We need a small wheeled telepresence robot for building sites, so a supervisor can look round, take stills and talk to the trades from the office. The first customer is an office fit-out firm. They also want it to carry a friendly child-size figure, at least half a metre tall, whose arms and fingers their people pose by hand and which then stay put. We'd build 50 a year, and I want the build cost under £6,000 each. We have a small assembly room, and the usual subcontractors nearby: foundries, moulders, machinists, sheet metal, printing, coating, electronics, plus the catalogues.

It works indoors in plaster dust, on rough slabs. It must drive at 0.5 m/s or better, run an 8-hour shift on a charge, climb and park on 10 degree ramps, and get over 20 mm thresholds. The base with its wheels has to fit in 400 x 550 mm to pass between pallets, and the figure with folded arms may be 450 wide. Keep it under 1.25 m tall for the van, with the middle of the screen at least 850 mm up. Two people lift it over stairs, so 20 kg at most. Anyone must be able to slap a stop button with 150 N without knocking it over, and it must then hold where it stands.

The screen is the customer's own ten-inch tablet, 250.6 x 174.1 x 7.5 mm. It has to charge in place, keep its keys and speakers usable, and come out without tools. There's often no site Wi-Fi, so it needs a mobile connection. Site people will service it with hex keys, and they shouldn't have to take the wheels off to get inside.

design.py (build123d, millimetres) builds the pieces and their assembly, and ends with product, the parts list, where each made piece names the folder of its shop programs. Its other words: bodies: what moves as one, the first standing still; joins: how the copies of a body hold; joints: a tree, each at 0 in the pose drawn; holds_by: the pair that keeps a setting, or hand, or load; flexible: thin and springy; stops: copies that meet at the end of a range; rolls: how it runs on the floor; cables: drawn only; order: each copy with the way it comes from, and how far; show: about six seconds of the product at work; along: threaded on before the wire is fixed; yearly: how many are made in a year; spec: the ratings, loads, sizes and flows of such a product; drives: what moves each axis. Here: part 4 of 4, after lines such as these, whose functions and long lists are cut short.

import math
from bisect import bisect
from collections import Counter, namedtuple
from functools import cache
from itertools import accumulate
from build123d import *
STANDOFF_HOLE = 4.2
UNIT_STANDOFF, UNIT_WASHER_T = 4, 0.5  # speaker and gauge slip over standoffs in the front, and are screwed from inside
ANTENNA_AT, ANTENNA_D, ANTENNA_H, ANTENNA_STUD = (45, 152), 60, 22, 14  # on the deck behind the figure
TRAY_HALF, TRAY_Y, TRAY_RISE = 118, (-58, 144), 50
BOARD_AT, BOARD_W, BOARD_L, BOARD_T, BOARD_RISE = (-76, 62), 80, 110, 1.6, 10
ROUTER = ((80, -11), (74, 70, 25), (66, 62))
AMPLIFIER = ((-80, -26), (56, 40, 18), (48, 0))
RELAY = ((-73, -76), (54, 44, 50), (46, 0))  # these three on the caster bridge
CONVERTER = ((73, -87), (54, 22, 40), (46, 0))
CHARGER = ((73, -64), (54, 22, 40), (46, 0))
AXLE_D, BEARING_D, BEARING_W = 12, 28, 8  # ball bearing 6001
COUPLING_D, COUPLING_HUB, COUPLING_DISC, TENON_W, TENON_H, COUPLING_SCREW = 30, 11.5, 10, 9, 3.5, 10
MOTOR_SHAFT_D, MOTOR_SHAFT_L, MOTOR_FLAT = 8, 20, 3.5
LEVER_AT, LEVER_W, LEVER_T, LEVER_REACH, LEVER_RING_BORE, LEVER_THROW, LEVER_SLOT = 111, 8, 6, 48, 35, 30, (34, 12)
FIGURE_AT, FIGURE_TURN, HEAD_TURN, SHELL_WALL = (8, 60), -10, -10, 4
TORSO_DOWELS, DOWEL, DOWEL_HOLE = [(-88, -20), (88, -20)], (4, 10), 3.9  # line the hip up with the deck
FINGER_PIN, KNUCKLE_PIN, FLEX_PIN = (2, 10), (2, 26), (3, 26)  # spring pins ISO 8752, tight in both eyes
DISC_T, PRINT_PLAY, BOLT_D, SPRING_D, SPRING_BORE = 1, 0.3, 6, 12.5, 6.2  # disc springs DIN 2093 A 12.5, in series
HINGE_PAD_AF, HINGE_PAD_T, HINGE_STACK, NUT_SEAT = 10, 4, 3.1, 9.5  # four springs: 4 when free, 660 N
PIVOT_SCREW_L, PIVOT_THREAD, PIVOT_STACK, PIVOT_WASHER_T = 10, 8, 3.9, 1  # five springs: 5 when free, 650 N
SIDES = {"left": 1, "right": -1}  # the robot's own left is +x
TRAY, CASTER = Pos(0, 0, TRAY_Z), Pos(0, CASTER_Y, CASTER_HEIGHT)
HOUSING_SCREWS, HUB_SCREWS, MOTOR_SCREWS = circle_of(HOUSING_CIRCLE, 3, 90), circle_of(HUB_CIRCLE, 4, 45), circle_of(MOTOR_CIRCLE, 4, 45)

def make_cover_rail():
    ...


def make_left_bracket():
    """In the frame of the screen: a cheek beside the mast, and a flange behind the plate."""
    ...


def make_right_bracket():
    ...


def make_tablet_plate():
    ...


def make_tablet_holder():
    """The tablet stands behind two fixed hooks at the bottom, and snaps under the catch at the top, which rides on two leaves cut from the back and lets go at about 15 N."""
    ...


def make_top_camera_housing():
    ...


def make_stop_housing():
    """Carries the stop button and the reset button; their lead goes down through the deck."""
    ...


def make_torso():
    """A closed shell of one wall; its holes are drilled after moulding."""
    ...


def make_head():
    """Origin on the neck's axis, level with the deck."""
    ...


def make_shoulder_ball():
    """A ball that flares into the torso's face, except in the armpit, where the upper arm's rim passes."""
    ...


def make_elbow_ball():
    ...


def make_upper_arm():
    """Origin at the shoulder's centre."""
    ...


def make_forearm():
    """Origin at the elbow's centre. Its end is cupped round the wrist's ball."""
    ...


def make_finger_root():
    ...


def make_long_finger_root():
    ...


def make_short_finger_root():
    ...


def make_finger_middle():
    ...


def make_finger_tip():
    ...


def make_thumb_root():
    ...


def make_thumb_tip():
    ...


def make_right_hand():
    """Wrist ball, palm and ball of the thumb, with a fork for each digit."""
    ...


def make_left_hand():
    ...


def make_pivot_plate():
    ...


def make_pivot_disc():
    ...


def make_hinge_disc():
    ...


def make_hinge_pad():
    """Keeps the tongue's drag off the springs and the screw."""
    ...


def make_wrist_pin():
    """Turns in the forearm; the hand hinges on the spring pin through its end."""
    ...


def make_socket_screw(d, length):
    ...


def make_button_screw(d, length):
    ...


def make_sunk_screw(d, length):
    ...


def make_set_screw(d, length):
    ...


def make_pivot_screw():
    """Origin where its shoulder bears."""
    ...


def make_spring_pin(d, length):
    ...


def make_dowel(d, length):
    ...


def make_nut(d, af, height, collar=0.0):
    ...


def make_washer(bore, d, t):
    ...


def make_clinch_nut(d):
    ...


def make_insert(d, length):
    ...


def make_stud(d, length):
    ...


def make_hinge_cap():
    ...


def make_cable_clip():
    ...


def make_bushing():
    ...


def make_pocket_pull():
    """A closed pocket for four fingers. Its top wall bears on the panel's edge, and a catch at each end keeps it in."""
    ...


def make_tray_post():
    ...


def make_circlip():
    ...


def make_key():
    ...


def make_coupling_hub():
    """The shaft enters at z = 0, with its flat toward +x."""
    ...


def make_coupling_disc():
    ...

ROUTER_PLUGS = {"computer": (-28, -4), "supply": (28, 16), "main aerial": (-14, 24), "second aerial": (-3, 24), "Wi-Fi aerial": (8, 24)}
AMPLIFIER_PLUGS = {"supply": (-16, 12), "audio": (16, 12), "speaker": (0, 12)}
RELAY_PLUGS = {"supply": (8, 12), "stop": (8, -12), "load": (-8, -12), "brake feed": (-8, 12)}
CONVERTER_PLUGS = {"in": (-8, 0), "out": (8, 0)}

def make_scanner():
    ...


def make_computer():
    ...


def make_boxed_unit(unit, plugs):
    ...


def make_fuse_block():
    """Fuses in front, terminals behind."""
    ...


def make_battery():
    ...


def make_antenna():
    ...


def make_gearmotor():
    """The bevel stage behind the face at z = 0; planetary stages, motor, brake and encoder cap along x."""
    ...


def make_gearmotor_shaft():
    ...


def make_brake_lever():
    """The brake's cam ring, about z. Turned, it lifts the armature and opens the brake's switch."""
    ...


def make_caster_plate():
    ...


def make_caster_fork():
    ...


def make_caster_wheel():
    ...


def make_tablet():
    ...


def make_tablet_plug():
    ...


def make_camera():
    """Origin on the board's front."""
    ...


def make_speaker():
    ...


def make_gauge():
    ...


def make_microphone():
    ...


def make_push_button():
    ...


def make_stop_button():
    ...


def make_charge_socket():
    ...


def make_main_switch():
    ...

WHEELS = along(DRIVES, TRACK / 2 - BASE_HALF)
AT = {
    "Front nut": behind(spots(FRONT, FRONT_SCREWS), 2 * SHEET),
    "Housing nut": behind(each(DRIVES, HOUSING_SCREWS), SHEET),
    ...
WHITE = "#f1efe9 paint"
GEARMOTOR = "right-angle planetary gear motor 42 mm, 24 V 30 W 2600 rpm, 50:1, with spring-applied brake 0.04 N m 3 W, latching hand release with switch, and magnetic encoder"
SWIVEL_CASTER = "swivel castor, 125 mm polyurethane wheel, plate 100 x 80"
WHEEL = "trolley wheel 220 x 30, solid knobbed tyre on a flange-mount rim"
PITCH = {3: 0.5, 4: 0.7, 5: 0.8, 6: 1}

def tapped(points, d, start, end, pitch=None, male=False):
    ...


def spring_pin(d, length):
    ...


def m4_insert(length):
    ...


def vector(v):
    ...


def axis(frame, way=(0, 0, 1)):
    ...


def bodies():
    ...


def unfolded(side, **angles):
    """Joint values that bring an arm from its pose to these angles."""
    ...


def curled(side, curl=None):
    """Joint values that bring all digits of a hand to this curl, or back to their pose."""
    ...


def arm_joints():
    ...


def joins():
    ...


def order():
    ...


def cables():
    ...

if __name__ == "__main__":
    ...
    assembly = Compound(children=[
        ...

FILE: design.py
        *[at * part for part in [make_left_bracket()] for at in AT["Left bracket"]],  # Left bracket
        *[at * part for part in [make_right_bracket()] for at in AT["Right bracket"]],  # Right bracket
        *[at * part for part in [make_tablet_plate()] for at in AT["Tablet plate"]],  # Tablet plate
        *[at * part for part in [make_tablet_holder()] for at in AT["Tablet holder"]],  # Tablet holder
        *[at * part for part in [make_top_camera_housing()] for at in AT["Top camera housing"]],  # Top camera housing
        *[at * part for part in [make_cover_rail()] for at in AT["Cover rail"]],  # Cover rail
        *[at * part for part in [make_stop_housing()] for at in AT["Stop housing"]],  # Stop housing
        *[at * part for part in [make_torso()] for at in AT["Torso"]],  # Torso
        *[at * part for part in [make_head()] for at in AT["Head"]],  # Head
        *[at * part for part in [make_shoulder_ball()] for at in AT["Shoulder ball"]],  # Shoulder ball
        *[at * part for part in [make_upper_arm()] for at in AT["Upper arm"]],  # Upper arm
        *[at * part for part in [make_elbow_ball()] for at in AT["Elbow ball"]],  # Elbow ball
        *[at * part for part in [make_forearm()] for at in AT["Forearm"]],  # Forearm
        *[at * part for part in [make_left_hand()] for at in AT["Left hand"]],  # Left hand
        *[at * part for part in [make_right_hand()] for at in AT["Right hand"]],  # Right hand
        *[at * part for part in [make_finger_root()] for at in AT["Finger root"]],  # Finger root
        *[at * part for part in [make_long_finger_root()] for at in AT["Long finger root"]],  # Long finger root
        *[at * part for part in [make_short_finger_root()] for at in AT["Short finger root"]],  # Short finger root
        *[at * part for part in [make_finger_middle()] for at in AT["Finger middle"]],  # Finger middle
        *[at * part for part in [make_finger_tip()] for at in AT["Finger tip"]],  # Finger tip
        *[at * part for part in [make_thumb_root()] for at in AT["Thumb root"]],  # Thumb root
        *[at * part for part in [make_thumb_tip()] for at in AT["Thumb tip"]],  # Thumb tip
        *[at * part for part in [make_pivot_plate()] for at in AT["Pivot plate"]],  # Pivot plate
        *[at * part for part in [make_wrist_pin()] for at in AT["Wrist pin"]],  # Wrist pin
        *[at * part for part in [make_pivot_disc()] for at in AT["Pivot disc"]],  # Pivot disc
        *[at * part for part in [make_hinge_disc()] for at in AT["Hinge disc"]],  # Hinge disc
        *[at * part for part in [make_hinge_pad()] for at in AT["Hinge pad"]],  # Hinge pad
        *[at * part for part in [make_hinge_cap()] for at in AT["Hinge cap"]],  # Hinge cap
        *[at * part for part in [make_cable_clip()] for at in AT["Cable clip"]],  # Cable clip
        *[at * part for part in [make_pocket_pull()] for at in AT["Pocket pull"]],  # Pocket pull
        *[at * part for part in [make_gearmotor()] for at in AT["Gearmotor"]],  # Gearmotor
        *[at * part for part in [make_gearmotor_shaft()] for at in AT["Gearmotor shaft"]],  # Gearmotor shaft
        *[at * part for part in [make_brake_lever()] for at in AT["Brake lever"]],  # Brake lever
        *[at * part for part in [make_coupling_hub()] for at in AT["Coupling hub"]],  # Coupling hub
        *[at * part for part in [make_coupling_disc()] for at in AT["Coupling disc"]],  # Coupling disc
        *[at * part for part in [make_washer(17.6, BEARING_D, BEARING_W)] for at in AT["Bearing outer ring"]],  # Bearing outer ring
        *[at * part for part in [make_washer(AXLE_D, 17.1, BEARING_W)] for at in AT["Bearing inner ring"]],  # Bearing inner ring
        *[at * part for part in [make_circlip()] for at in AT["Circlip"]],  # Circlip
        *[at * part for part in [make_key()] for at in AT["Key"]],  # Key
        *[at * part for part in [make_caster_plate()] for at in AT["Caster plate"]],  # Caster plate
        *[at * part for part in [make_caster_fork()] for at in AT["Caster fork"]],  # Caster fork
        *[at * part for part in [make_caster_wheel()] for at in AT["Caster wheel"]],  # Caster wheel
        *[at * part for part in [make_battery()] for at in AT["Battery"]],  # Battery
        *[at * part for part in [make_scanner()] for at in AT["Scanner"]],  # Scanner
        *[at * part for part in [make_computer()] for at in AT["Computer"]],  # Computer
        *[at * part for part in [make_boxed_unit(ROUTER, ROUTER_PLUGS)] for at in AT["Router"]],  # Router
        *[at * part for part in [make_boxed_unit(AMPLIFIER, AMPLIFIER_PLUGS)] for at in AT["Amplifier"]],  # Amplifier
        *[at * part for part in [make_fuse_block()] for at in AT["Fuse block"]],  # Fuse block
        *[at * part for part in [make_boxed_unit(RELAY, RELAY_PLUGS)] for at in AT["Motor relay"]],  # Motor relay
        *[at * part for part in [make_boxed_unit(CONVERTER, CONVERTER_PLUGS)] for at in AT["Converter"]],  # Converter
        *[at * part for part in [make_boxed_unit(CHARGER, CONVERTER_PLUGS)] for at in AT["Tablet charger"]],  # Tablet charger
        *[at * part for part in [make_antenna()] for at in AT["Antenna"]],  # Antenna
        *[at * part for part in [make_camera()] for at in AT["Camera"]],  # Camera
        *[at * part for part in [make_speaker()] for at in AT["Speaker"]],  # Speaker
        *[at * part for part in [make_microphone()] for at in AT["Microphone"]],  # Microphone
        *[at * part for part in [make_gauge()] for at in AT["Battery gauge"]],  # Battery gauge
        *[at * part for part in [make_push_button()] for at in AT["Gauge button"]],  # Gauge button
        *[at * part for part in [make_stop_button()] for at in AT["Stop button"]],  # Stop button
        *[at * part for part in [make_push_button()] for at in AT["Reset button"]],  # Reset button
        *[at * part for part in [make_main_switch()] for at in AT["Main switch"]],  # Main switch
        *[at * part for part in [make_charge_socket()] for at in AT["Charge socket"]],  # Charge socket
        *[at * part for part in [make_tablet()] for at in AT["Tablet"]],  # Tablet
        *[at * part for part in [make_tablet_plug()] for at in AT["Tablet plug"]],  # Tablet plug
        *[at * part for part in [make_bushing()] for at in AT["Cable bushing"]],  # Cable bushing
        *[at * part for part in [make_tray_post()] for at in AT["Tray post"]],  # Tray post
        *[at * part for part in [make_insert(4, SHELL_WALL)] for at in AT["Hip insert"]],  # Hip insert
        *[at * part for part in [make_dowel(*DOWEL)] for at in AT["Hip dowel"]],  # Hip dowel
        *[at * part for part in [make_button_screw(5, 8)] for at in AT["Front screw"]],  # Front screw
        *[at * part for part in [make_button_screw(5, 8)] for at in AT["Motor bracket screw"]],  # Motor bracket screw
        *[at * part for part in [make_button_screw(5, 8)] for at in AT["Bridge screw"]],  # Bridge screw
        *[at * part for part in [make_button_screw(5, 8)] for at in AT["Foot screw"]],  # Foot screw
        *[at * part for part in [make_button_screw(4, 8)] for at in AT["Motor screw"]],  # Motor screw
        *[at * part for part in [make_socket_screw(5, 12)] for at in AT["Housing screw"]],  # Housing screw
        *[at * part for part in [make_set_screw(5, COUPLING_SCREW)] for at in AT["Axle set screw"]],  # Axle set screw
        *[at * part for part in [make_button_screw(5, 14)] for at in AT["End screw"]],  # End screw
        *[at * part for part in [make_button_screw(5, 12)] for at in AT["Wheel screw"]],  # Wheel screw
        *[at * part for part in [make_washer(5.3, 10, 1)] for at in AT["Wheel washer"]],  # Wheel washer
        *[at * part for part in [make_button_screw(6, 8)] for at in AT["Caster screw"]],  # Caster screw
        *[at * part for part in [make_button_screw(4, 8)] for at in AT["Strap screw"]],  # Strap screw
        *[at * part for part in [make_button_screw(4, 8)] for at in AT["Fuse bracket screw"]],  # Fuse bracket screw
        *[at * part for part in [make_socket_screw(6, 55)] for at in AT["Mast bolt"]],  # Mast bolt
        *[at * part for part in [make_nut(6, 10, 5.2, 1.8)] for at in AT["Mast nut"]],  # Mast nut
        *[at * part for part in [make_button_screw(3, 6)] for at in AT["Shelf unit screw"]],  # Shelf unit screw
        *[at * part for part in [make_button_screw(3, 6)] for at in AT["Tray unit screw"]],  # Tray unit screw
        *[at * part for part in [make_button_screw(4, 8)] for at in AT["Post screw"]],  # Post screw
        *[at * part for part in [make_washer(3, STANDOFF_HOLE, BOARD_RISE)] for at in AT["Board standoff"]],  # Board standoff
        *[at * part for part in [make_button_screw(3, 6)] for at in AT["Board screw"]],  # Board screw
        *[at * part for part in [make_button_screw(4, 8)] for at in AT["Panel screw"]],  # Panel screw
        *[at * part for part in [make_button_screw(4, 8)] for at in AT["Hatch screw"]],  # Hatch screw
        *[at * part for part in [make_button_screw(4, 8)] for at in AT["Plate screw"]],  # Plate screw
        *[at * part for part in [make_insert(3, 4)] for at in AT["Holder insert"]],  # Holder insert
        *[at * part for part in [make_button_screw(3, 6)] for at in AT["Holder screw"]],  # Holder screw
        *[at * part for part in [make_button_screw(4, 8)] for at in AT["Figure screw"]],  # Figure screw
        *[at * part for part in [make_socket_screw(2, 8)] for at in AT["Camera screw"]],  # Camera screw
        *[at * part for part in [make_button_screw(3, 10)] for at in AT["Cover screw"]],  # Cover screw
        *[at * part for part in [make_button_screw(3, 8)] for at in AT["Camera housing screw"]],  # Camera housing screw
        *[at * part for part in [make_insert(3, 6)] for at in AT["Housing insert"]],  # Housing insert
        *[at * part for part in [make_washer(3, STANDOFF_HOLE, UNIT_STANDOFF)] for at in AT["Front unit standoff"]],  # Front unit standoff
        *[at * part for part in [make_washer(3.2, 7, UNIT_WASHER_T)] for at in AT["Front unit washer"]],  # Front unit washer
        *[at * part for part in [make_socket_screw(3, 5)] for at in AT["Front unit screw"]],  # Front unit screw
        *[at * part for part in [make_stud(4, 12)] for at in AT["Deck stud"]],  # Deck stud
        *[at * part for part in [make_nut(4, 7, 3.2)] for at in AT["Deck stud nut"]],  # Deck stud nut
        *[at * part for part in [make_stud(3, 10)] for at in AT["Stop stud"]],  # Stop stud
        *[at * part for part in [make_nut(3, 5.5, 2.4)] for at in AT["Stop stud nut"]],  # Stop stud nut
        *[at * part for part in [make_nut(8, 13, 4)] for at in AT["Panel nut"]],  # Panel nut
        *[at * part for part in [make_nut(16, 24, 8)] for at in AT["Stop button nut"]],  # Stop button nut
        *[at * part for part in [make_nut(16, 24, 8)] for at in AT["Antenna nut"]],  # Antenna nut
        *[at * part for part in [make_clinch_nut(5)] for at in AT["Front nut"]],  # Front nut
        *[at * part for part in [make_clinch_nut(5)] for at in AT["Housing nut"]],  # Housing nut
        *[at * part for part in [make_clinch_nut(5)] for at in AT["Motor bracket nut"]],  # Motor bracket nut
        *[at * part for part in [make_clinch_nut(5)] for at in AT["Bridge foot nut"]],  # Bridge foot nut
        *[at * part for part in [make_clinch_nut(6)] for at in AT["Caster nut"]],  # Caster nut
        *[at * part for part in [make_clinch_nut(4)] for at in AT["Pan side nut"]],  # Pan side nut
        *[at * part for part in [make_clinch_nut(4)] for at in AT["Shell side nut"]],  # Shell side nut
        *[at * part for part in [make_clinch_nut(4)] for at in AT["Strap nut"]],  # Strap nut
        *[at * part for part in [make_clinch_nut(4)] for at in AT["Hatch nut"]],  # Hatch nut
        *[at * part for part in [make_clinch_nut(4)] for at in AT["Bracket nut"]],  # Bracket nut
        *[at * part for part in [make_clinch_nut(4)] for at in AT["Fuse bracket nut"]],  # Fuse bracket nut
        *[at * part for part in [make_clinch_nut(3)] for at in AT["Shelf unit nut"]],  # Shelf unit nut
        *[at * part for part in [make_clinch_nut(3)] for at in AT["Tray unit nut"]],  # Tray unit nut
        *[at * part for part in [make_insert(3, SHELL_WALL)] for at in AT["Pivot insert"]],  # Pivot insert
        *[at * part for part in [make_sunk_screw(3, 8)] for at in AT["Pivot plate screw"]],  # Pivot plate screw
        *[at * part for part in [make_washer(BOLT_D + 0.1, 12, PIVOT_WASHER_T)] for at in AT["Pivot washer"]],  # Pivot washer
        *[at * part for part in [make_washer(SPRING_BORE, SPRING_D, PIVOT_STACK)] for at in AT["Pivot spring"]],  # Pivot spring
        *[at * part for part in [make_pivot_screw()] for at in AT["Pivot screw"]],  # Pivot screw
        *[at * part for part in [make_washer(SPRING_BORE, SPRING_D, HINGE_STACK)] for at in AT["Hinge spring"]],  # Hinge spring
        *[at * part for part in [make_button_screw(BOLT_D, 30)] for at in AT["Hinge screw"]],  # Hinge screw
        *[at * part for part in [make_nut(BOLT_D, 10, 5.2, 1.8)] for at in AT["Hinge nut"]],  # Hinge nut
        *[at * part for part in [make_insert(4, 6)] for at in AT["Wrist insert"]],  # Wrist insert
        *[at * part for part in [make_set_screw(4, 8)] for at in AT["Wrist screw"]],  # Wrist screw
        *[at * part for part in [make_spring_pin(*FLEX_PIN)] for at in AT["Flex pin"]],  # Flex pin
        *[at * part for part in [make_spring_pin(*KNUCKLE_PIN)] for at in AT["Knuckle pin"]],  # Knuckle pin
        *[at * part for part in [make_spring_pin(*FINGER_PIN)] for at in AT["Finger pin"]],  # Finger pin
    ])

ARM_JOINTS, ARM_STOPS = arm_joints()

product = {
    "name": "Site telepresence robot with display figure",
    "yearly": 50,
    "pieces": {
        "Pan": {"folder": "pan", "material": "steel DC01", "finish": "black paint"},
        "Shell": {"folder": "shell", "material": "aluminium 5052-H32", "finish": WHITE},
        "Left panel": {"folder": "left_panel", "material": "aluminium 5052-H32", "finish": WHITE},
        "Right panel": {"folder": "right_panel", "material": "aluminium 5052-H32", "finish": WHITE},
        "Hatch": {"folder": "hatch", "material": "aluminium 5052-H32", "finish": WHITE},
        "Motor bracket": {"folder": "motor_bracket", "material": "steel DC01", "finish": "zinc steel"},
        "Caster bridge": {"folder": "caster_bridge", "material": "steel DC01", "finish": "zinc steel"},
        "Fuse bracket": {"folder": "fuse_bracket", "material": "steel DC01", "finish": "zinc steel"},
        "Battery strap": {"folder": "battery_strap", "material": "aluminium 5052-H32", "finish": "aluminium"},
        "Battery pad": {"folder": "battery_pad", "material": "foam", "finish": "black foam"},
        "Battery strip": {"folder": "battery_strip", "material": "foam", "finish": "black foam"},
        "Left tray": {"folder": "left_tray", "material": "aluminium 5052-H32", "finish": "aluminium"},
        "Right tray": {"folder": "right_tray", "material": "aluminium 5052-H32", "finish": "aluminium"},
        "Drive board": {"folder": "drive_board", "material": "FR4", "finish": "green plastic"},
        "Scanner window": {"folder": "scanner_window", "material": "acrylic", "finish": "black plastic"},
        "Camera pod": {"folder": "camera_pod", "material": "PA12", "finish": WHITE},
        "Tyre": {"bought": WHEEL, "material": "rubber NR", "finish": "#8a6a3e rubber"},
        "Rim": {"bought": WHEEL, "material": "PP", "finish": "black plastic"},
        "Hub": {"folder": "hub", "material": "aluminium 6061-T6", "finish": "aluminium"},
        "Bearing housing": {"folder": "bearing_housing", "material": "aluminium 6061-T6", "finish": "aluminium"},
        "Axle": {"folder": "axle", "material": "stainless steel 303", "finish": "stainless steel"},
        "Inner spacer": {"folder": "inner_spacer", "material": "stainless steel 303", "finish": "stainless steel"},
        "Outer spacer": {"folder": "outer_spacer", "material": "aluminium 6061-T6", "finish": "aluminium"},
        "End washer": {"folder": "end_washer", "material": "aluminium 6061-T6", "finish": "aluminium"},
        "Dust ring": {"folder": "dust_ring", "material": "felt", "finish": "grey felt"},
        "Mast foot": {"folder": "mast_foot", "material": "aluminium 6061-T6", "finish": "aluminium"},
        "Mast": {"folder": "mast", "material": "aluminium 6063-T6", "finish": WHITE},
        "Deck bush": {"folder": "deck_bush", "material": "acetal (POM)", "finish": "white plastic"},
        "Mast cap": {"folder": "mast_cap", "material": "PA12", "finish": "white plastic"},
        "Left bracket": {"folder": "left_bracket", "material": "aluminium 5052-H32", "finish": WHITE},
        "Right bracket": {"folder": "right_bracket", "material": "aluminium 5052-H32", "finish": WHITE},
        "Tablet plate": {"folder": "tablet_plate", "material": "aluminium 5052-H32", "finish": WHITE},
        "Tablet holder": {"folder": "tablet_holder", "material": "PA12", "finish": "black plastic"},
        "Top camera housing": {"folder": "top_camera_housing", "material": "PA12", "finish": WHITE},
        "Cover rail": {"folder": "cover_rail", "material": "PA12", "finish": "white plastic"},
        "Stop housing": {"folder": "stop_housing", "material": "PA12", "finish": "yellow paint"},
        "Torso": {"folder": "torso", "material": "PA6", "finish": WHITE},
        "Head": {"folder": "head", "material": "PA12", "finish": WHITE},
        "Shoulder ball": {"folder": "shoulder_ball", "material": "PA12", "finish": WHITE},
        "Upper arm": {"folder": "upper_arm", "material": "PA12", "finish": WHITE},
        "Elbow ball": {"folder": "elbow_ball", "material": "PA12", "finish": WHITE},
        "Forearm": {"folder": "forearm", "material": "PA12", "finish": WHITE},
        "Left hand": {"folder": "left_hand", "material": "PA12", "finish": WHITE},
        "Right hand": {"folder": "right_hand", "material": "PA12", "finish": WHITE},
        "Finger root": {"folder": "finger_root", "material": "PA12", "finish": WHITE},
        "Long finger root": {"folder": "long_finger_root", "material": "PA12", "finish": WHITE},
        "Short finger root": {"folder": "short_finger_root", "material": "PA12", "finish": WHITE},
        "Finger middle": {"folder": "finger_middle", "material": "PA12", "finish": WHITE},
        "Finger tip": {"folder": "finger_tip", "material": "PA12", "finish": WHITE},
        "Thumb root": {"folder": "thumb_root", "material": "PA12", "finish": WHITE},
        "Thumb tip": {"folder": "thumb_tip", "material": "PA12", "finish": WHITE},
        "Pivot plate": {"folder": "pivot_plate", "material": "aluminium 6061-T6", "finish": "aluminium"},
        "Wrist pin": {"folder": "wrist_pin", "material": "aluminium 6061-T6", "finish": "aluminium"},
        "Pivot disc": {"folder": "pivot_disc", "material": "phenolic laminate", "finish": "#d8d2c4 plastic"},
        "Hinge disc": {"folder": "hinge_disc", "material": "phenolic laminate", "finish": "#d8d2c4 plastic"},
        "Hinge pad": {"folder": "hinge_pad", "material": "brass C360", "finish": "brass"},
        "Hinge cap": {"bought": "barbed blanking plug for a 14 mm hole", "material": "LDPE", "finish": "#f1efe9 plastic"},

        "Cable clip": {"bought": "self-adhesive clip for a 3 mm lead", "material": "PA6", "finish": "white plastic"},
        "Pocket pull": {"bought": "snap-in recessed handle for a 112 x 38 opening in 1.5 mm sheet, 400 N", "material": "PA6", "finish": "#f1efe9 plastic"},
        "Gearmotor": {"bought": GEARMOTOR, "finish": "steel", "grams": 780, "threads": tapped(MOTOR_SCREWS, 4, 0, -8)},
        "Gearmotor shaft": {"bought": GEARMOTOR, "finish": "steel", "grams": 12},
        "Brake lever": {"bought": GEARMOTOR, "finish": "red paint", "grams": 25},
        "Coupling hub": {"bought": "Oldham coupling hub 30 mm, 8 mm D bore", "material": "aluminium 6061-T6", "finish": "aluminium",
                         "threads": [{"male": False, "d": 5, "pitch": PITCH[5], "from": [COUPLING_D / 2, 0, COUPLING_HUB / 2], "to": [MOTOR_FLAT, 0, COUPLING_HUB / 2]}]},
        "Coupling disc": {"bought": "Oldham coupling disc 30 mm, 10 N m", "material": "acetal (POM)", "finish": "black plastic"},
        "Bearing outer ring": {"bought": "BEARING 6001"},
        "Bearing inner ring": {"bought": "BEARING 6001"},
        "Circlip": {"bought": "internal circlip DIN 472 28 x 1.2", "material": "spring steel", "finish": "blackened steel", "flexible": True},
        "Key": {"bought": "parallel key DIN 6885 A 4 x 4 x 14", "material": "steel C45", "finish": "steel"},
        "Caster plate": {"bought": SWIVEL_CASTER, "material": "mild steel S235", "finish": "zinc steel", "grams": 230},
        "Caster fork": {"bought": SWIVEL_CASTER, "material": "mild steel S235", "finish": "zinc steel", "grams": 290},
        "Caster wheel": {"bought": SWIVEL_CASTER, "material": "TPU", "finish": "dark grey plastic", "grams": 240},
        "Battery": {"bought": "lithium-ion battery pack 25.2 V 17.5 Ah 441 Wh with 10 A fuse, protection board and thermistor", "finish": "blue plastic", "grams": 2450},
        "Scanner": {"bought": "laser scanner 240 degrees 5.6 m, USB, 5 V 2.5 W", "finish": "black plastic", "grams": 160},
        "Computer": {"bought": "fanless computer 12 V 10 W", "finish": "dark grey paint", "grams": 330},
        "Router": {"bought": "cellular router with Wi-Fi 12 V 3 W, three SMA sockets", "finish": "grey paint", "grams": 130},
        "Antenna": {"bought": "puck antenna, two LTE and one Wi-Fi, with three coaxial leads", "finish": "white plastic", "grams": 70, "threads": tapped([(0, 0)], 16, 0, -ANTENNA_STUD, 1, True)},
        "Amplifier": {"bought": "audio amplifier module 12 V 3 W", "finish": "black paint", "grams": 45},
        "Fuse block": {"bought": "eight-way mini blade fuse block 32 V 30 A, split bus, with fuses", "finish": "black plastic", "grams": 90},
        "Motor relay": {"bought": "safety relay 24 V 2 W, two channels, monitored reset, two force-guided 6 A outputs", "finish": "yellow plastic", "grams": 130},
        "Converter": {"bought": "DC-DC converter 18-36 V in, 12 V 3 A out", "finish": "aluminium", "grams": 85},
        "Tablet charger": {"bought": "USB charger module 9-36 V in, 5 V 2.4 A out, with Apple and BC1.2 charging signature", "finish": "black plastic", "grams": 50},
        "Camera": {"bought": "USB board camera 5 V 1 W with M12 fisheye lens, 170 degrees", "finish": "black plastic", "grams": 18},
        "Speaker": {"bought": "loudspeaker 58 mm 8 ohm 3 W", "finish": "black plastic", "grams": 85},
        "Microphone": {"bought": "electret microphone capsule 9.7 mm", "finish": "black plastic", "grams": 1},
        "Battery gauge": {"bought": "battery gauge display 18-36 V 0.2 W", "finish": "#33485c plastic", "grams": 18},
        "Gauge button": {"bought": "panel push button M8, 30 V DC 1 A", "finish": "light grey plastic", "grams": 4, "threads": tapped([(0, 0)], 8, 0, -8, 1, True)},
        "Stop button": {"bought": "latching emergency stop button 16 mm, two break contacts, 30 V DC 3 A", "finish": "red plastic", "grams": 25, "threads": tapped([(0, 0)], 16, 0, -14, 1, True)},
        "Reset button": {"bought": "panel push button M8, 30 V DC 1 A, blue", "finish": "blue plastic", "grams": 4, "threads": tapped([(0, 0)], 8, 0, -8, 1, True)},
        "Main switch": {"bought": "snap-in rocker switch 21 x 15, 30 V DC 10 A", "finish": "black plastic", "grams": 6},
        "Charge socket": {"bought": "JACK 5.5x2.1"},
        "Tablet": {"bought": "ten-inch tablet 5 V 10 W", "finish": "black plastic", "grams": 490},
        "Tablet plug": {"bought": "Lightning plug of the charging lead", "material": "TPE", "finish": "white plastic", "grams": 2},
        "Cable bushing": {"bought": "push-in cable bushing for an 18 mm hole", "material": "PA6", "finish": "black plastic"},
        "Tray post": {"bought": "hexagon spacer M4 x 50, female both ends", "material": "brass C360", "finish": "nickel", "threads": tapped([(0, 0)], 4, 0, 10) + tapped([(0, 0)], 4, TRAY_RISE, TRAY_RISE - 10)},
        "Hip insert": m4_insert(SHELL_WALL),
        "Hip dowel": {"bought": "ISO2338 4x10"},
        "Front screw": {"bought": "ISO7380 M5x8", "finish": "blackened steel"},
        "Motor bracket screw": {"bought": "ISO7380 M5x8"},
        "Bridge screw": {"bought": "ISO7380 M5x8"},
        "Foot screw": {"bought": "ISO7380 M5x8"},
        "Motor screw": {"bought": "ISO7380 M4x8"},
        "Housing screw": {"bought": "ISO4762 M5x12", "finish": "stainless steel"},
        "Axle set screw": {"bought": "ISO4026 M5x10"},
        "End screw": {"bought": "ISO7380 M5x14"},
        "Wheel screw": {"bought": "ISO7380 M5x12", "finish": "stainless steel"},
        "Wheel washer": {"bought": "ISO7089 M5"},
        "Caster screw": {"bought": "ISO7380 M6x8"},
        "Strap screw": {"bought": "ISO7380 M4x8"},
        "Fuse bracket screw": {"bought": "ISO7380 M4x8"},
        "Mast bolt": {"bought": "ISO4762 M6x55"},
        "Mast nut": {"bought": "ISO7040 M6"},
        "Shelf unit screw": {"bought": "ISO7380 M3x6"},
        "Tray unit screw": {"bought": "ISO7380 M3x6"},
        "Post screw": {"bought": "ISO7380 M4x8"},
        "Board standoff": {"bought": "STANDOFF M3x10"},
        "Board screw": {"bought": "ISO7380 M3x6"},
        "Panel screw": {"bought": "ISO7380 M4x8"},
        "Hatch screw": {"bought": "ISO7380 M4x8"},
        "Plate screw": {"bought": "ISO7380 M4x8"},
        "Holder insert": {"bought": "INSERT M3x4"},
        "Holder screw": {"bought": "ISO7380 M3x6"},
        "Figure screw": {"bought": "ISO7380 M4x8"},
        "Camera screw": {"bought": "socket head screw ISO 4762 M2 x 8", "material": "alloy steel 42CrMo4", "finish": "blackened steel", "threads": tapped([(0, 0)], 2, 0, -8, 0.4, True)},
        "Cover screw": {"bought": "ISO7380 M3x10", "finish": "blackened steel"},
        "Camera housing screw": {"bought": "ISO7380 M3x8"},
        "Housing insert": {"bought": "INSERT M3x6"},
        "Front unit standoff": {"bought": "STANDOFF M3x4", "finish": WHITE},
        "Front unit washer": {"bought": "ISO7089 M3"},
        "Front unit screw": {"bought": "ISO4762 M3x5"},
        "Deck stud": {"bought": "STUD M4x12"},
        "Deck stud nut": {"bought": "ISO4032 M4"},
        "Stop stud": {"bought": "STUD M3x10"},
        "Stop stud nut": {"bought": "ISO4032 M3"},
        "Panel nut": {"bought": "ISO4035 M8x1"},
        "Stop button nut": {"bought": "ISO4035 M16x1"},
        "Antenna nut": {"bought": "ISO4035 M16x1"},
        "Front nut": {"bought": "CLINCH M5"},
        "Housing nut": {"bought": "CLINCH M5"},
        "Motor bracket nut": {"bought": "CLINCH M5"},
        "Bridge foot nut": {"bought": "CLINCH M5"},
        "Caster nut": {"bought": "CLINCH M6"},
        "Pan side nut": {"bought": "CLINCH M4"},
        "Shell side nut": {"bought": "CLINCH M4"},
        "Strap nut": {"bought": "CLINCH M4"},
        "Hatch nut": {"bought": "CLINCH M4"},
        "Bracket nut": {"bought": "CLINCH M4"},
        "Fuse bracket nut": {"bought": "CLINCH M4"},
        "Shelf unit nut": {"bought": "CLINCH M3"},
        "Tray unit nut": {"bought": "CLINCH M3"},
        "Pivot insert": {"bought": "INSERT M3x4"},
        "Pivot plate screw": {"bought": "ISO10642 M3x8"},
        "Pivot washer": {"bought": "shim washer DIN 988 6 x 12 x 1", "material": "mild steel S235", "finish": "steel"},
        "Pivot spring": {"bought": "disc spring stack DIN 2093 A 12.5 x 6.2 x 0.7, five in series, pre-stacked, 650 N at 3.9", "material": "spring steel", "finish": "blackened steel"},
        "Pivot screw": {"bought": "low-head shoulder screw 6 x 10, M4 x 8", "material": "alloy steel 42CrMo4", "finish": "blackened steel", "threads": tapped([(0, 0)], 4, 0, -PIVOT_THREAD, male=True)},
        "Hinge spring": {"bought": "disc spring stack DIN 2093 A 12.5 x 6.2 x 0.7, four in series, pre-stacked, 660 N at 3.1", "material": "spring steel", "finish": "blackened steel"},
        "Hinge screw": {"bought": "ISO7380 M6x30"},
        "Hinge nut": {"bought": "ISO7040 M6"},
        "Wrist insert": m4_insert(6),
        "Wrist screw": {"bought": "ISO4026 M4x8"},
        "Flex pin": spring_pin(*FLEX_PIN),
        "Knuckle pin": spring_pin(*KNUCKLE_PIN),
        "Finger pin": spring_pin(*FINGER_PIN),
    },
    "bodies": bodies(),
    "joins": joins(),
    "joints": [
        *({"name": f"{side} wheel", "type": "hinge", "on": "base", "moves": f"{side} wheel", "at": vector(at.position), "axis": [1, 0, 0]} for side, at in zip(SIDES, WHEELS)),
        {"name": "caster swivel", "type": "hinge", "on": "base", "moves": "caster fork", "at": vector(CASTER.position), "axis": [0, 0, 1]},
        {"name": "caster wheel", "type": "hinge", "on": "caster fork", "moves": "caster wheel", "at": vector(AT["Caster wheel"][0].position), "axis": [1, 0, 0]},
        *({"name": f"{side} brake release", "type": "hinge", "on": "base", "moves": f"{side} brake lever", "at": vector(at.position), "axis": axis(at), "range": [0, LEVER_THROW],
           "holds_by": [f"Brake lever-{n}", f"Gearmotor-{n}"]} for n, (side, at) in enumerate(zip(SIDES, AT["Brake lever"]), 1)),
        *ARM_JOINTS],
    "stops": ARM_STOPS,
    # 0.11 N m at 2600 rpm through 50:1 at 70% gives 3.8 N m; the gearhead is rated 3 and bears 6, and the board's current limit leaves 5.4. 52 rpm is 0.6 m/s.
    # Braking or reversing, the caster lifts at 3.3 N m a wheel (3.1 with the arms forward). The board measures each motor's current both ways, and opens the bridge at 2.7 N m:
    #     0.6 A in braking, where the gear loss adds, and 1.2 A in reverse. The controller ramps at 0.8 m/s2, which takes 0.8 N m, and its tilt sensor stops the robot if it backs into an edge.
    # Without power each brake holds its wheel with 2 N m; a slope of 10 degrees asks 1.7. With both release levers thrown the robot is pushed by hand, and the bridges stay off.
    "drives": [{"joint": f"{side} wheel", "by": [f"Gearmotor-{n}", f"Gearmotor shaft-{n}"], "rated": 3, "peak": 5.4, "speed": 312, "brake": True} for n, side in enumerate(SIDES, 1)],
    "rolls": {"along": [0, -1, 0], "wheels": [["left wheel", "Tyre-1"], ["right wheel", "Tyre-2"], ["caster wheel", "Caster wheel-1"]]},
    # Battery, earth, speaker and microphone leads are single cores; the others are sheathed, with their return inside.
    # 25.2 V (29.4 when full), 7 A at most, the pack's 10 A fuse: battery > main switch > fuse block, and back from its minus bus, which is tied to the shell at one speaker screw.
    #     The charge socket goes to the pack's own charge port.
    # 25.2 V, 5 A fuse: the safety relay's first output > the drive board's bridges, one for each gearmotor (1.7 A rated), limited to 2.4 A forward, 1.2 A in reverse and 0.6 A in braking.
    #     Both motor leads are alike; the board crosses the left one, so both wheels have the same limits in the same direction of travel.
    # 25.2 V, 2 A fuse: the drive board's 5 V, for its controller, tilt sensor and both encoders (two inputs each), which stay alive through a stop; a serial link to the computer.
    # 24 V, 0.33 A, regulated on the drive board from the same fuse: a three-core lead > the safety relay's coil, and its second output > the board's brake switch > both brakes (0.13 A each).
    #     Each brake's four-core lead brings back the switch of its release. The controller reads the output through both, and drops its command when one opens.
    #     Both contacts of the stop button and the reset button reach the relay by one six-core lead through the deck; after a stop it closes only at the reset.
    # 25.2 V, 1 A fuse: battery gauge, woken by its button.
    # 12 V, 3 A: converter (3 A fuse) > the fuse block's second bus > computer, router, amplifier > speaker. Three coaxial leads join the router to the antenna on the deck.
    # 5 V, 2.4 A: tablet charger (2 A fuse), which gives the charging signature on its data lines > tablet, up the mast.
    # 5 V over USB from the computer: scanner, pod camera, top camera (up the mast). The microphone is on its audio input, the router on Ethernet.
    # At the drive board only like leads share a plug: XT30 for the supply, VH for the motors, XH 2, 3 and 4 for logic, brake feed and brakes, PH 3 and 4 for link and encoders.
    "cables": cables(),
    # Screws on gearmotors, axles, wheels, tablet plate, holder, pivots and wrists have a locking patch, drawn plain
    "order": order(),
    "show": [
        {"move": {"roll": 450}, "seconds": 1.8},
        {"move": {**unfolded("left", swivel=0), **unfolded("right", swivel=0)}, "seconds": 0.9},
        {"move": {**unfolded("left", swing=85, lift=60, bend=70, wrist=-220, flex=-30), **curled("left", 0),
                  **unfolded("right", swing=15, lift=40, bend=40, wrist=20, flex=0), **curled("right", 40)}, "seconds": 1.2},
        {"move": {**{f"{side} {name}": 0 for side in SIDES for name in ("swing", "lift", "bend", "wrist", "flex")}, **curled("left"), **curled("right")}, "seconds": 1.0},
        {"move": {"left swivel": 0, "right swivel": 0, "caster swivel": 180}, "seconds": 0.8},
        {"move": {"roll": 0}, "seconds": 1.5}],
    "spec": {"grams": 16000, "volts": 25.2, "watts": 44, "run_hours": 8,
             "loads": [{"on": "Stop button-1", "newtons": 150, "way": [0, 0, -1]}]},  # a blow with the palm
}
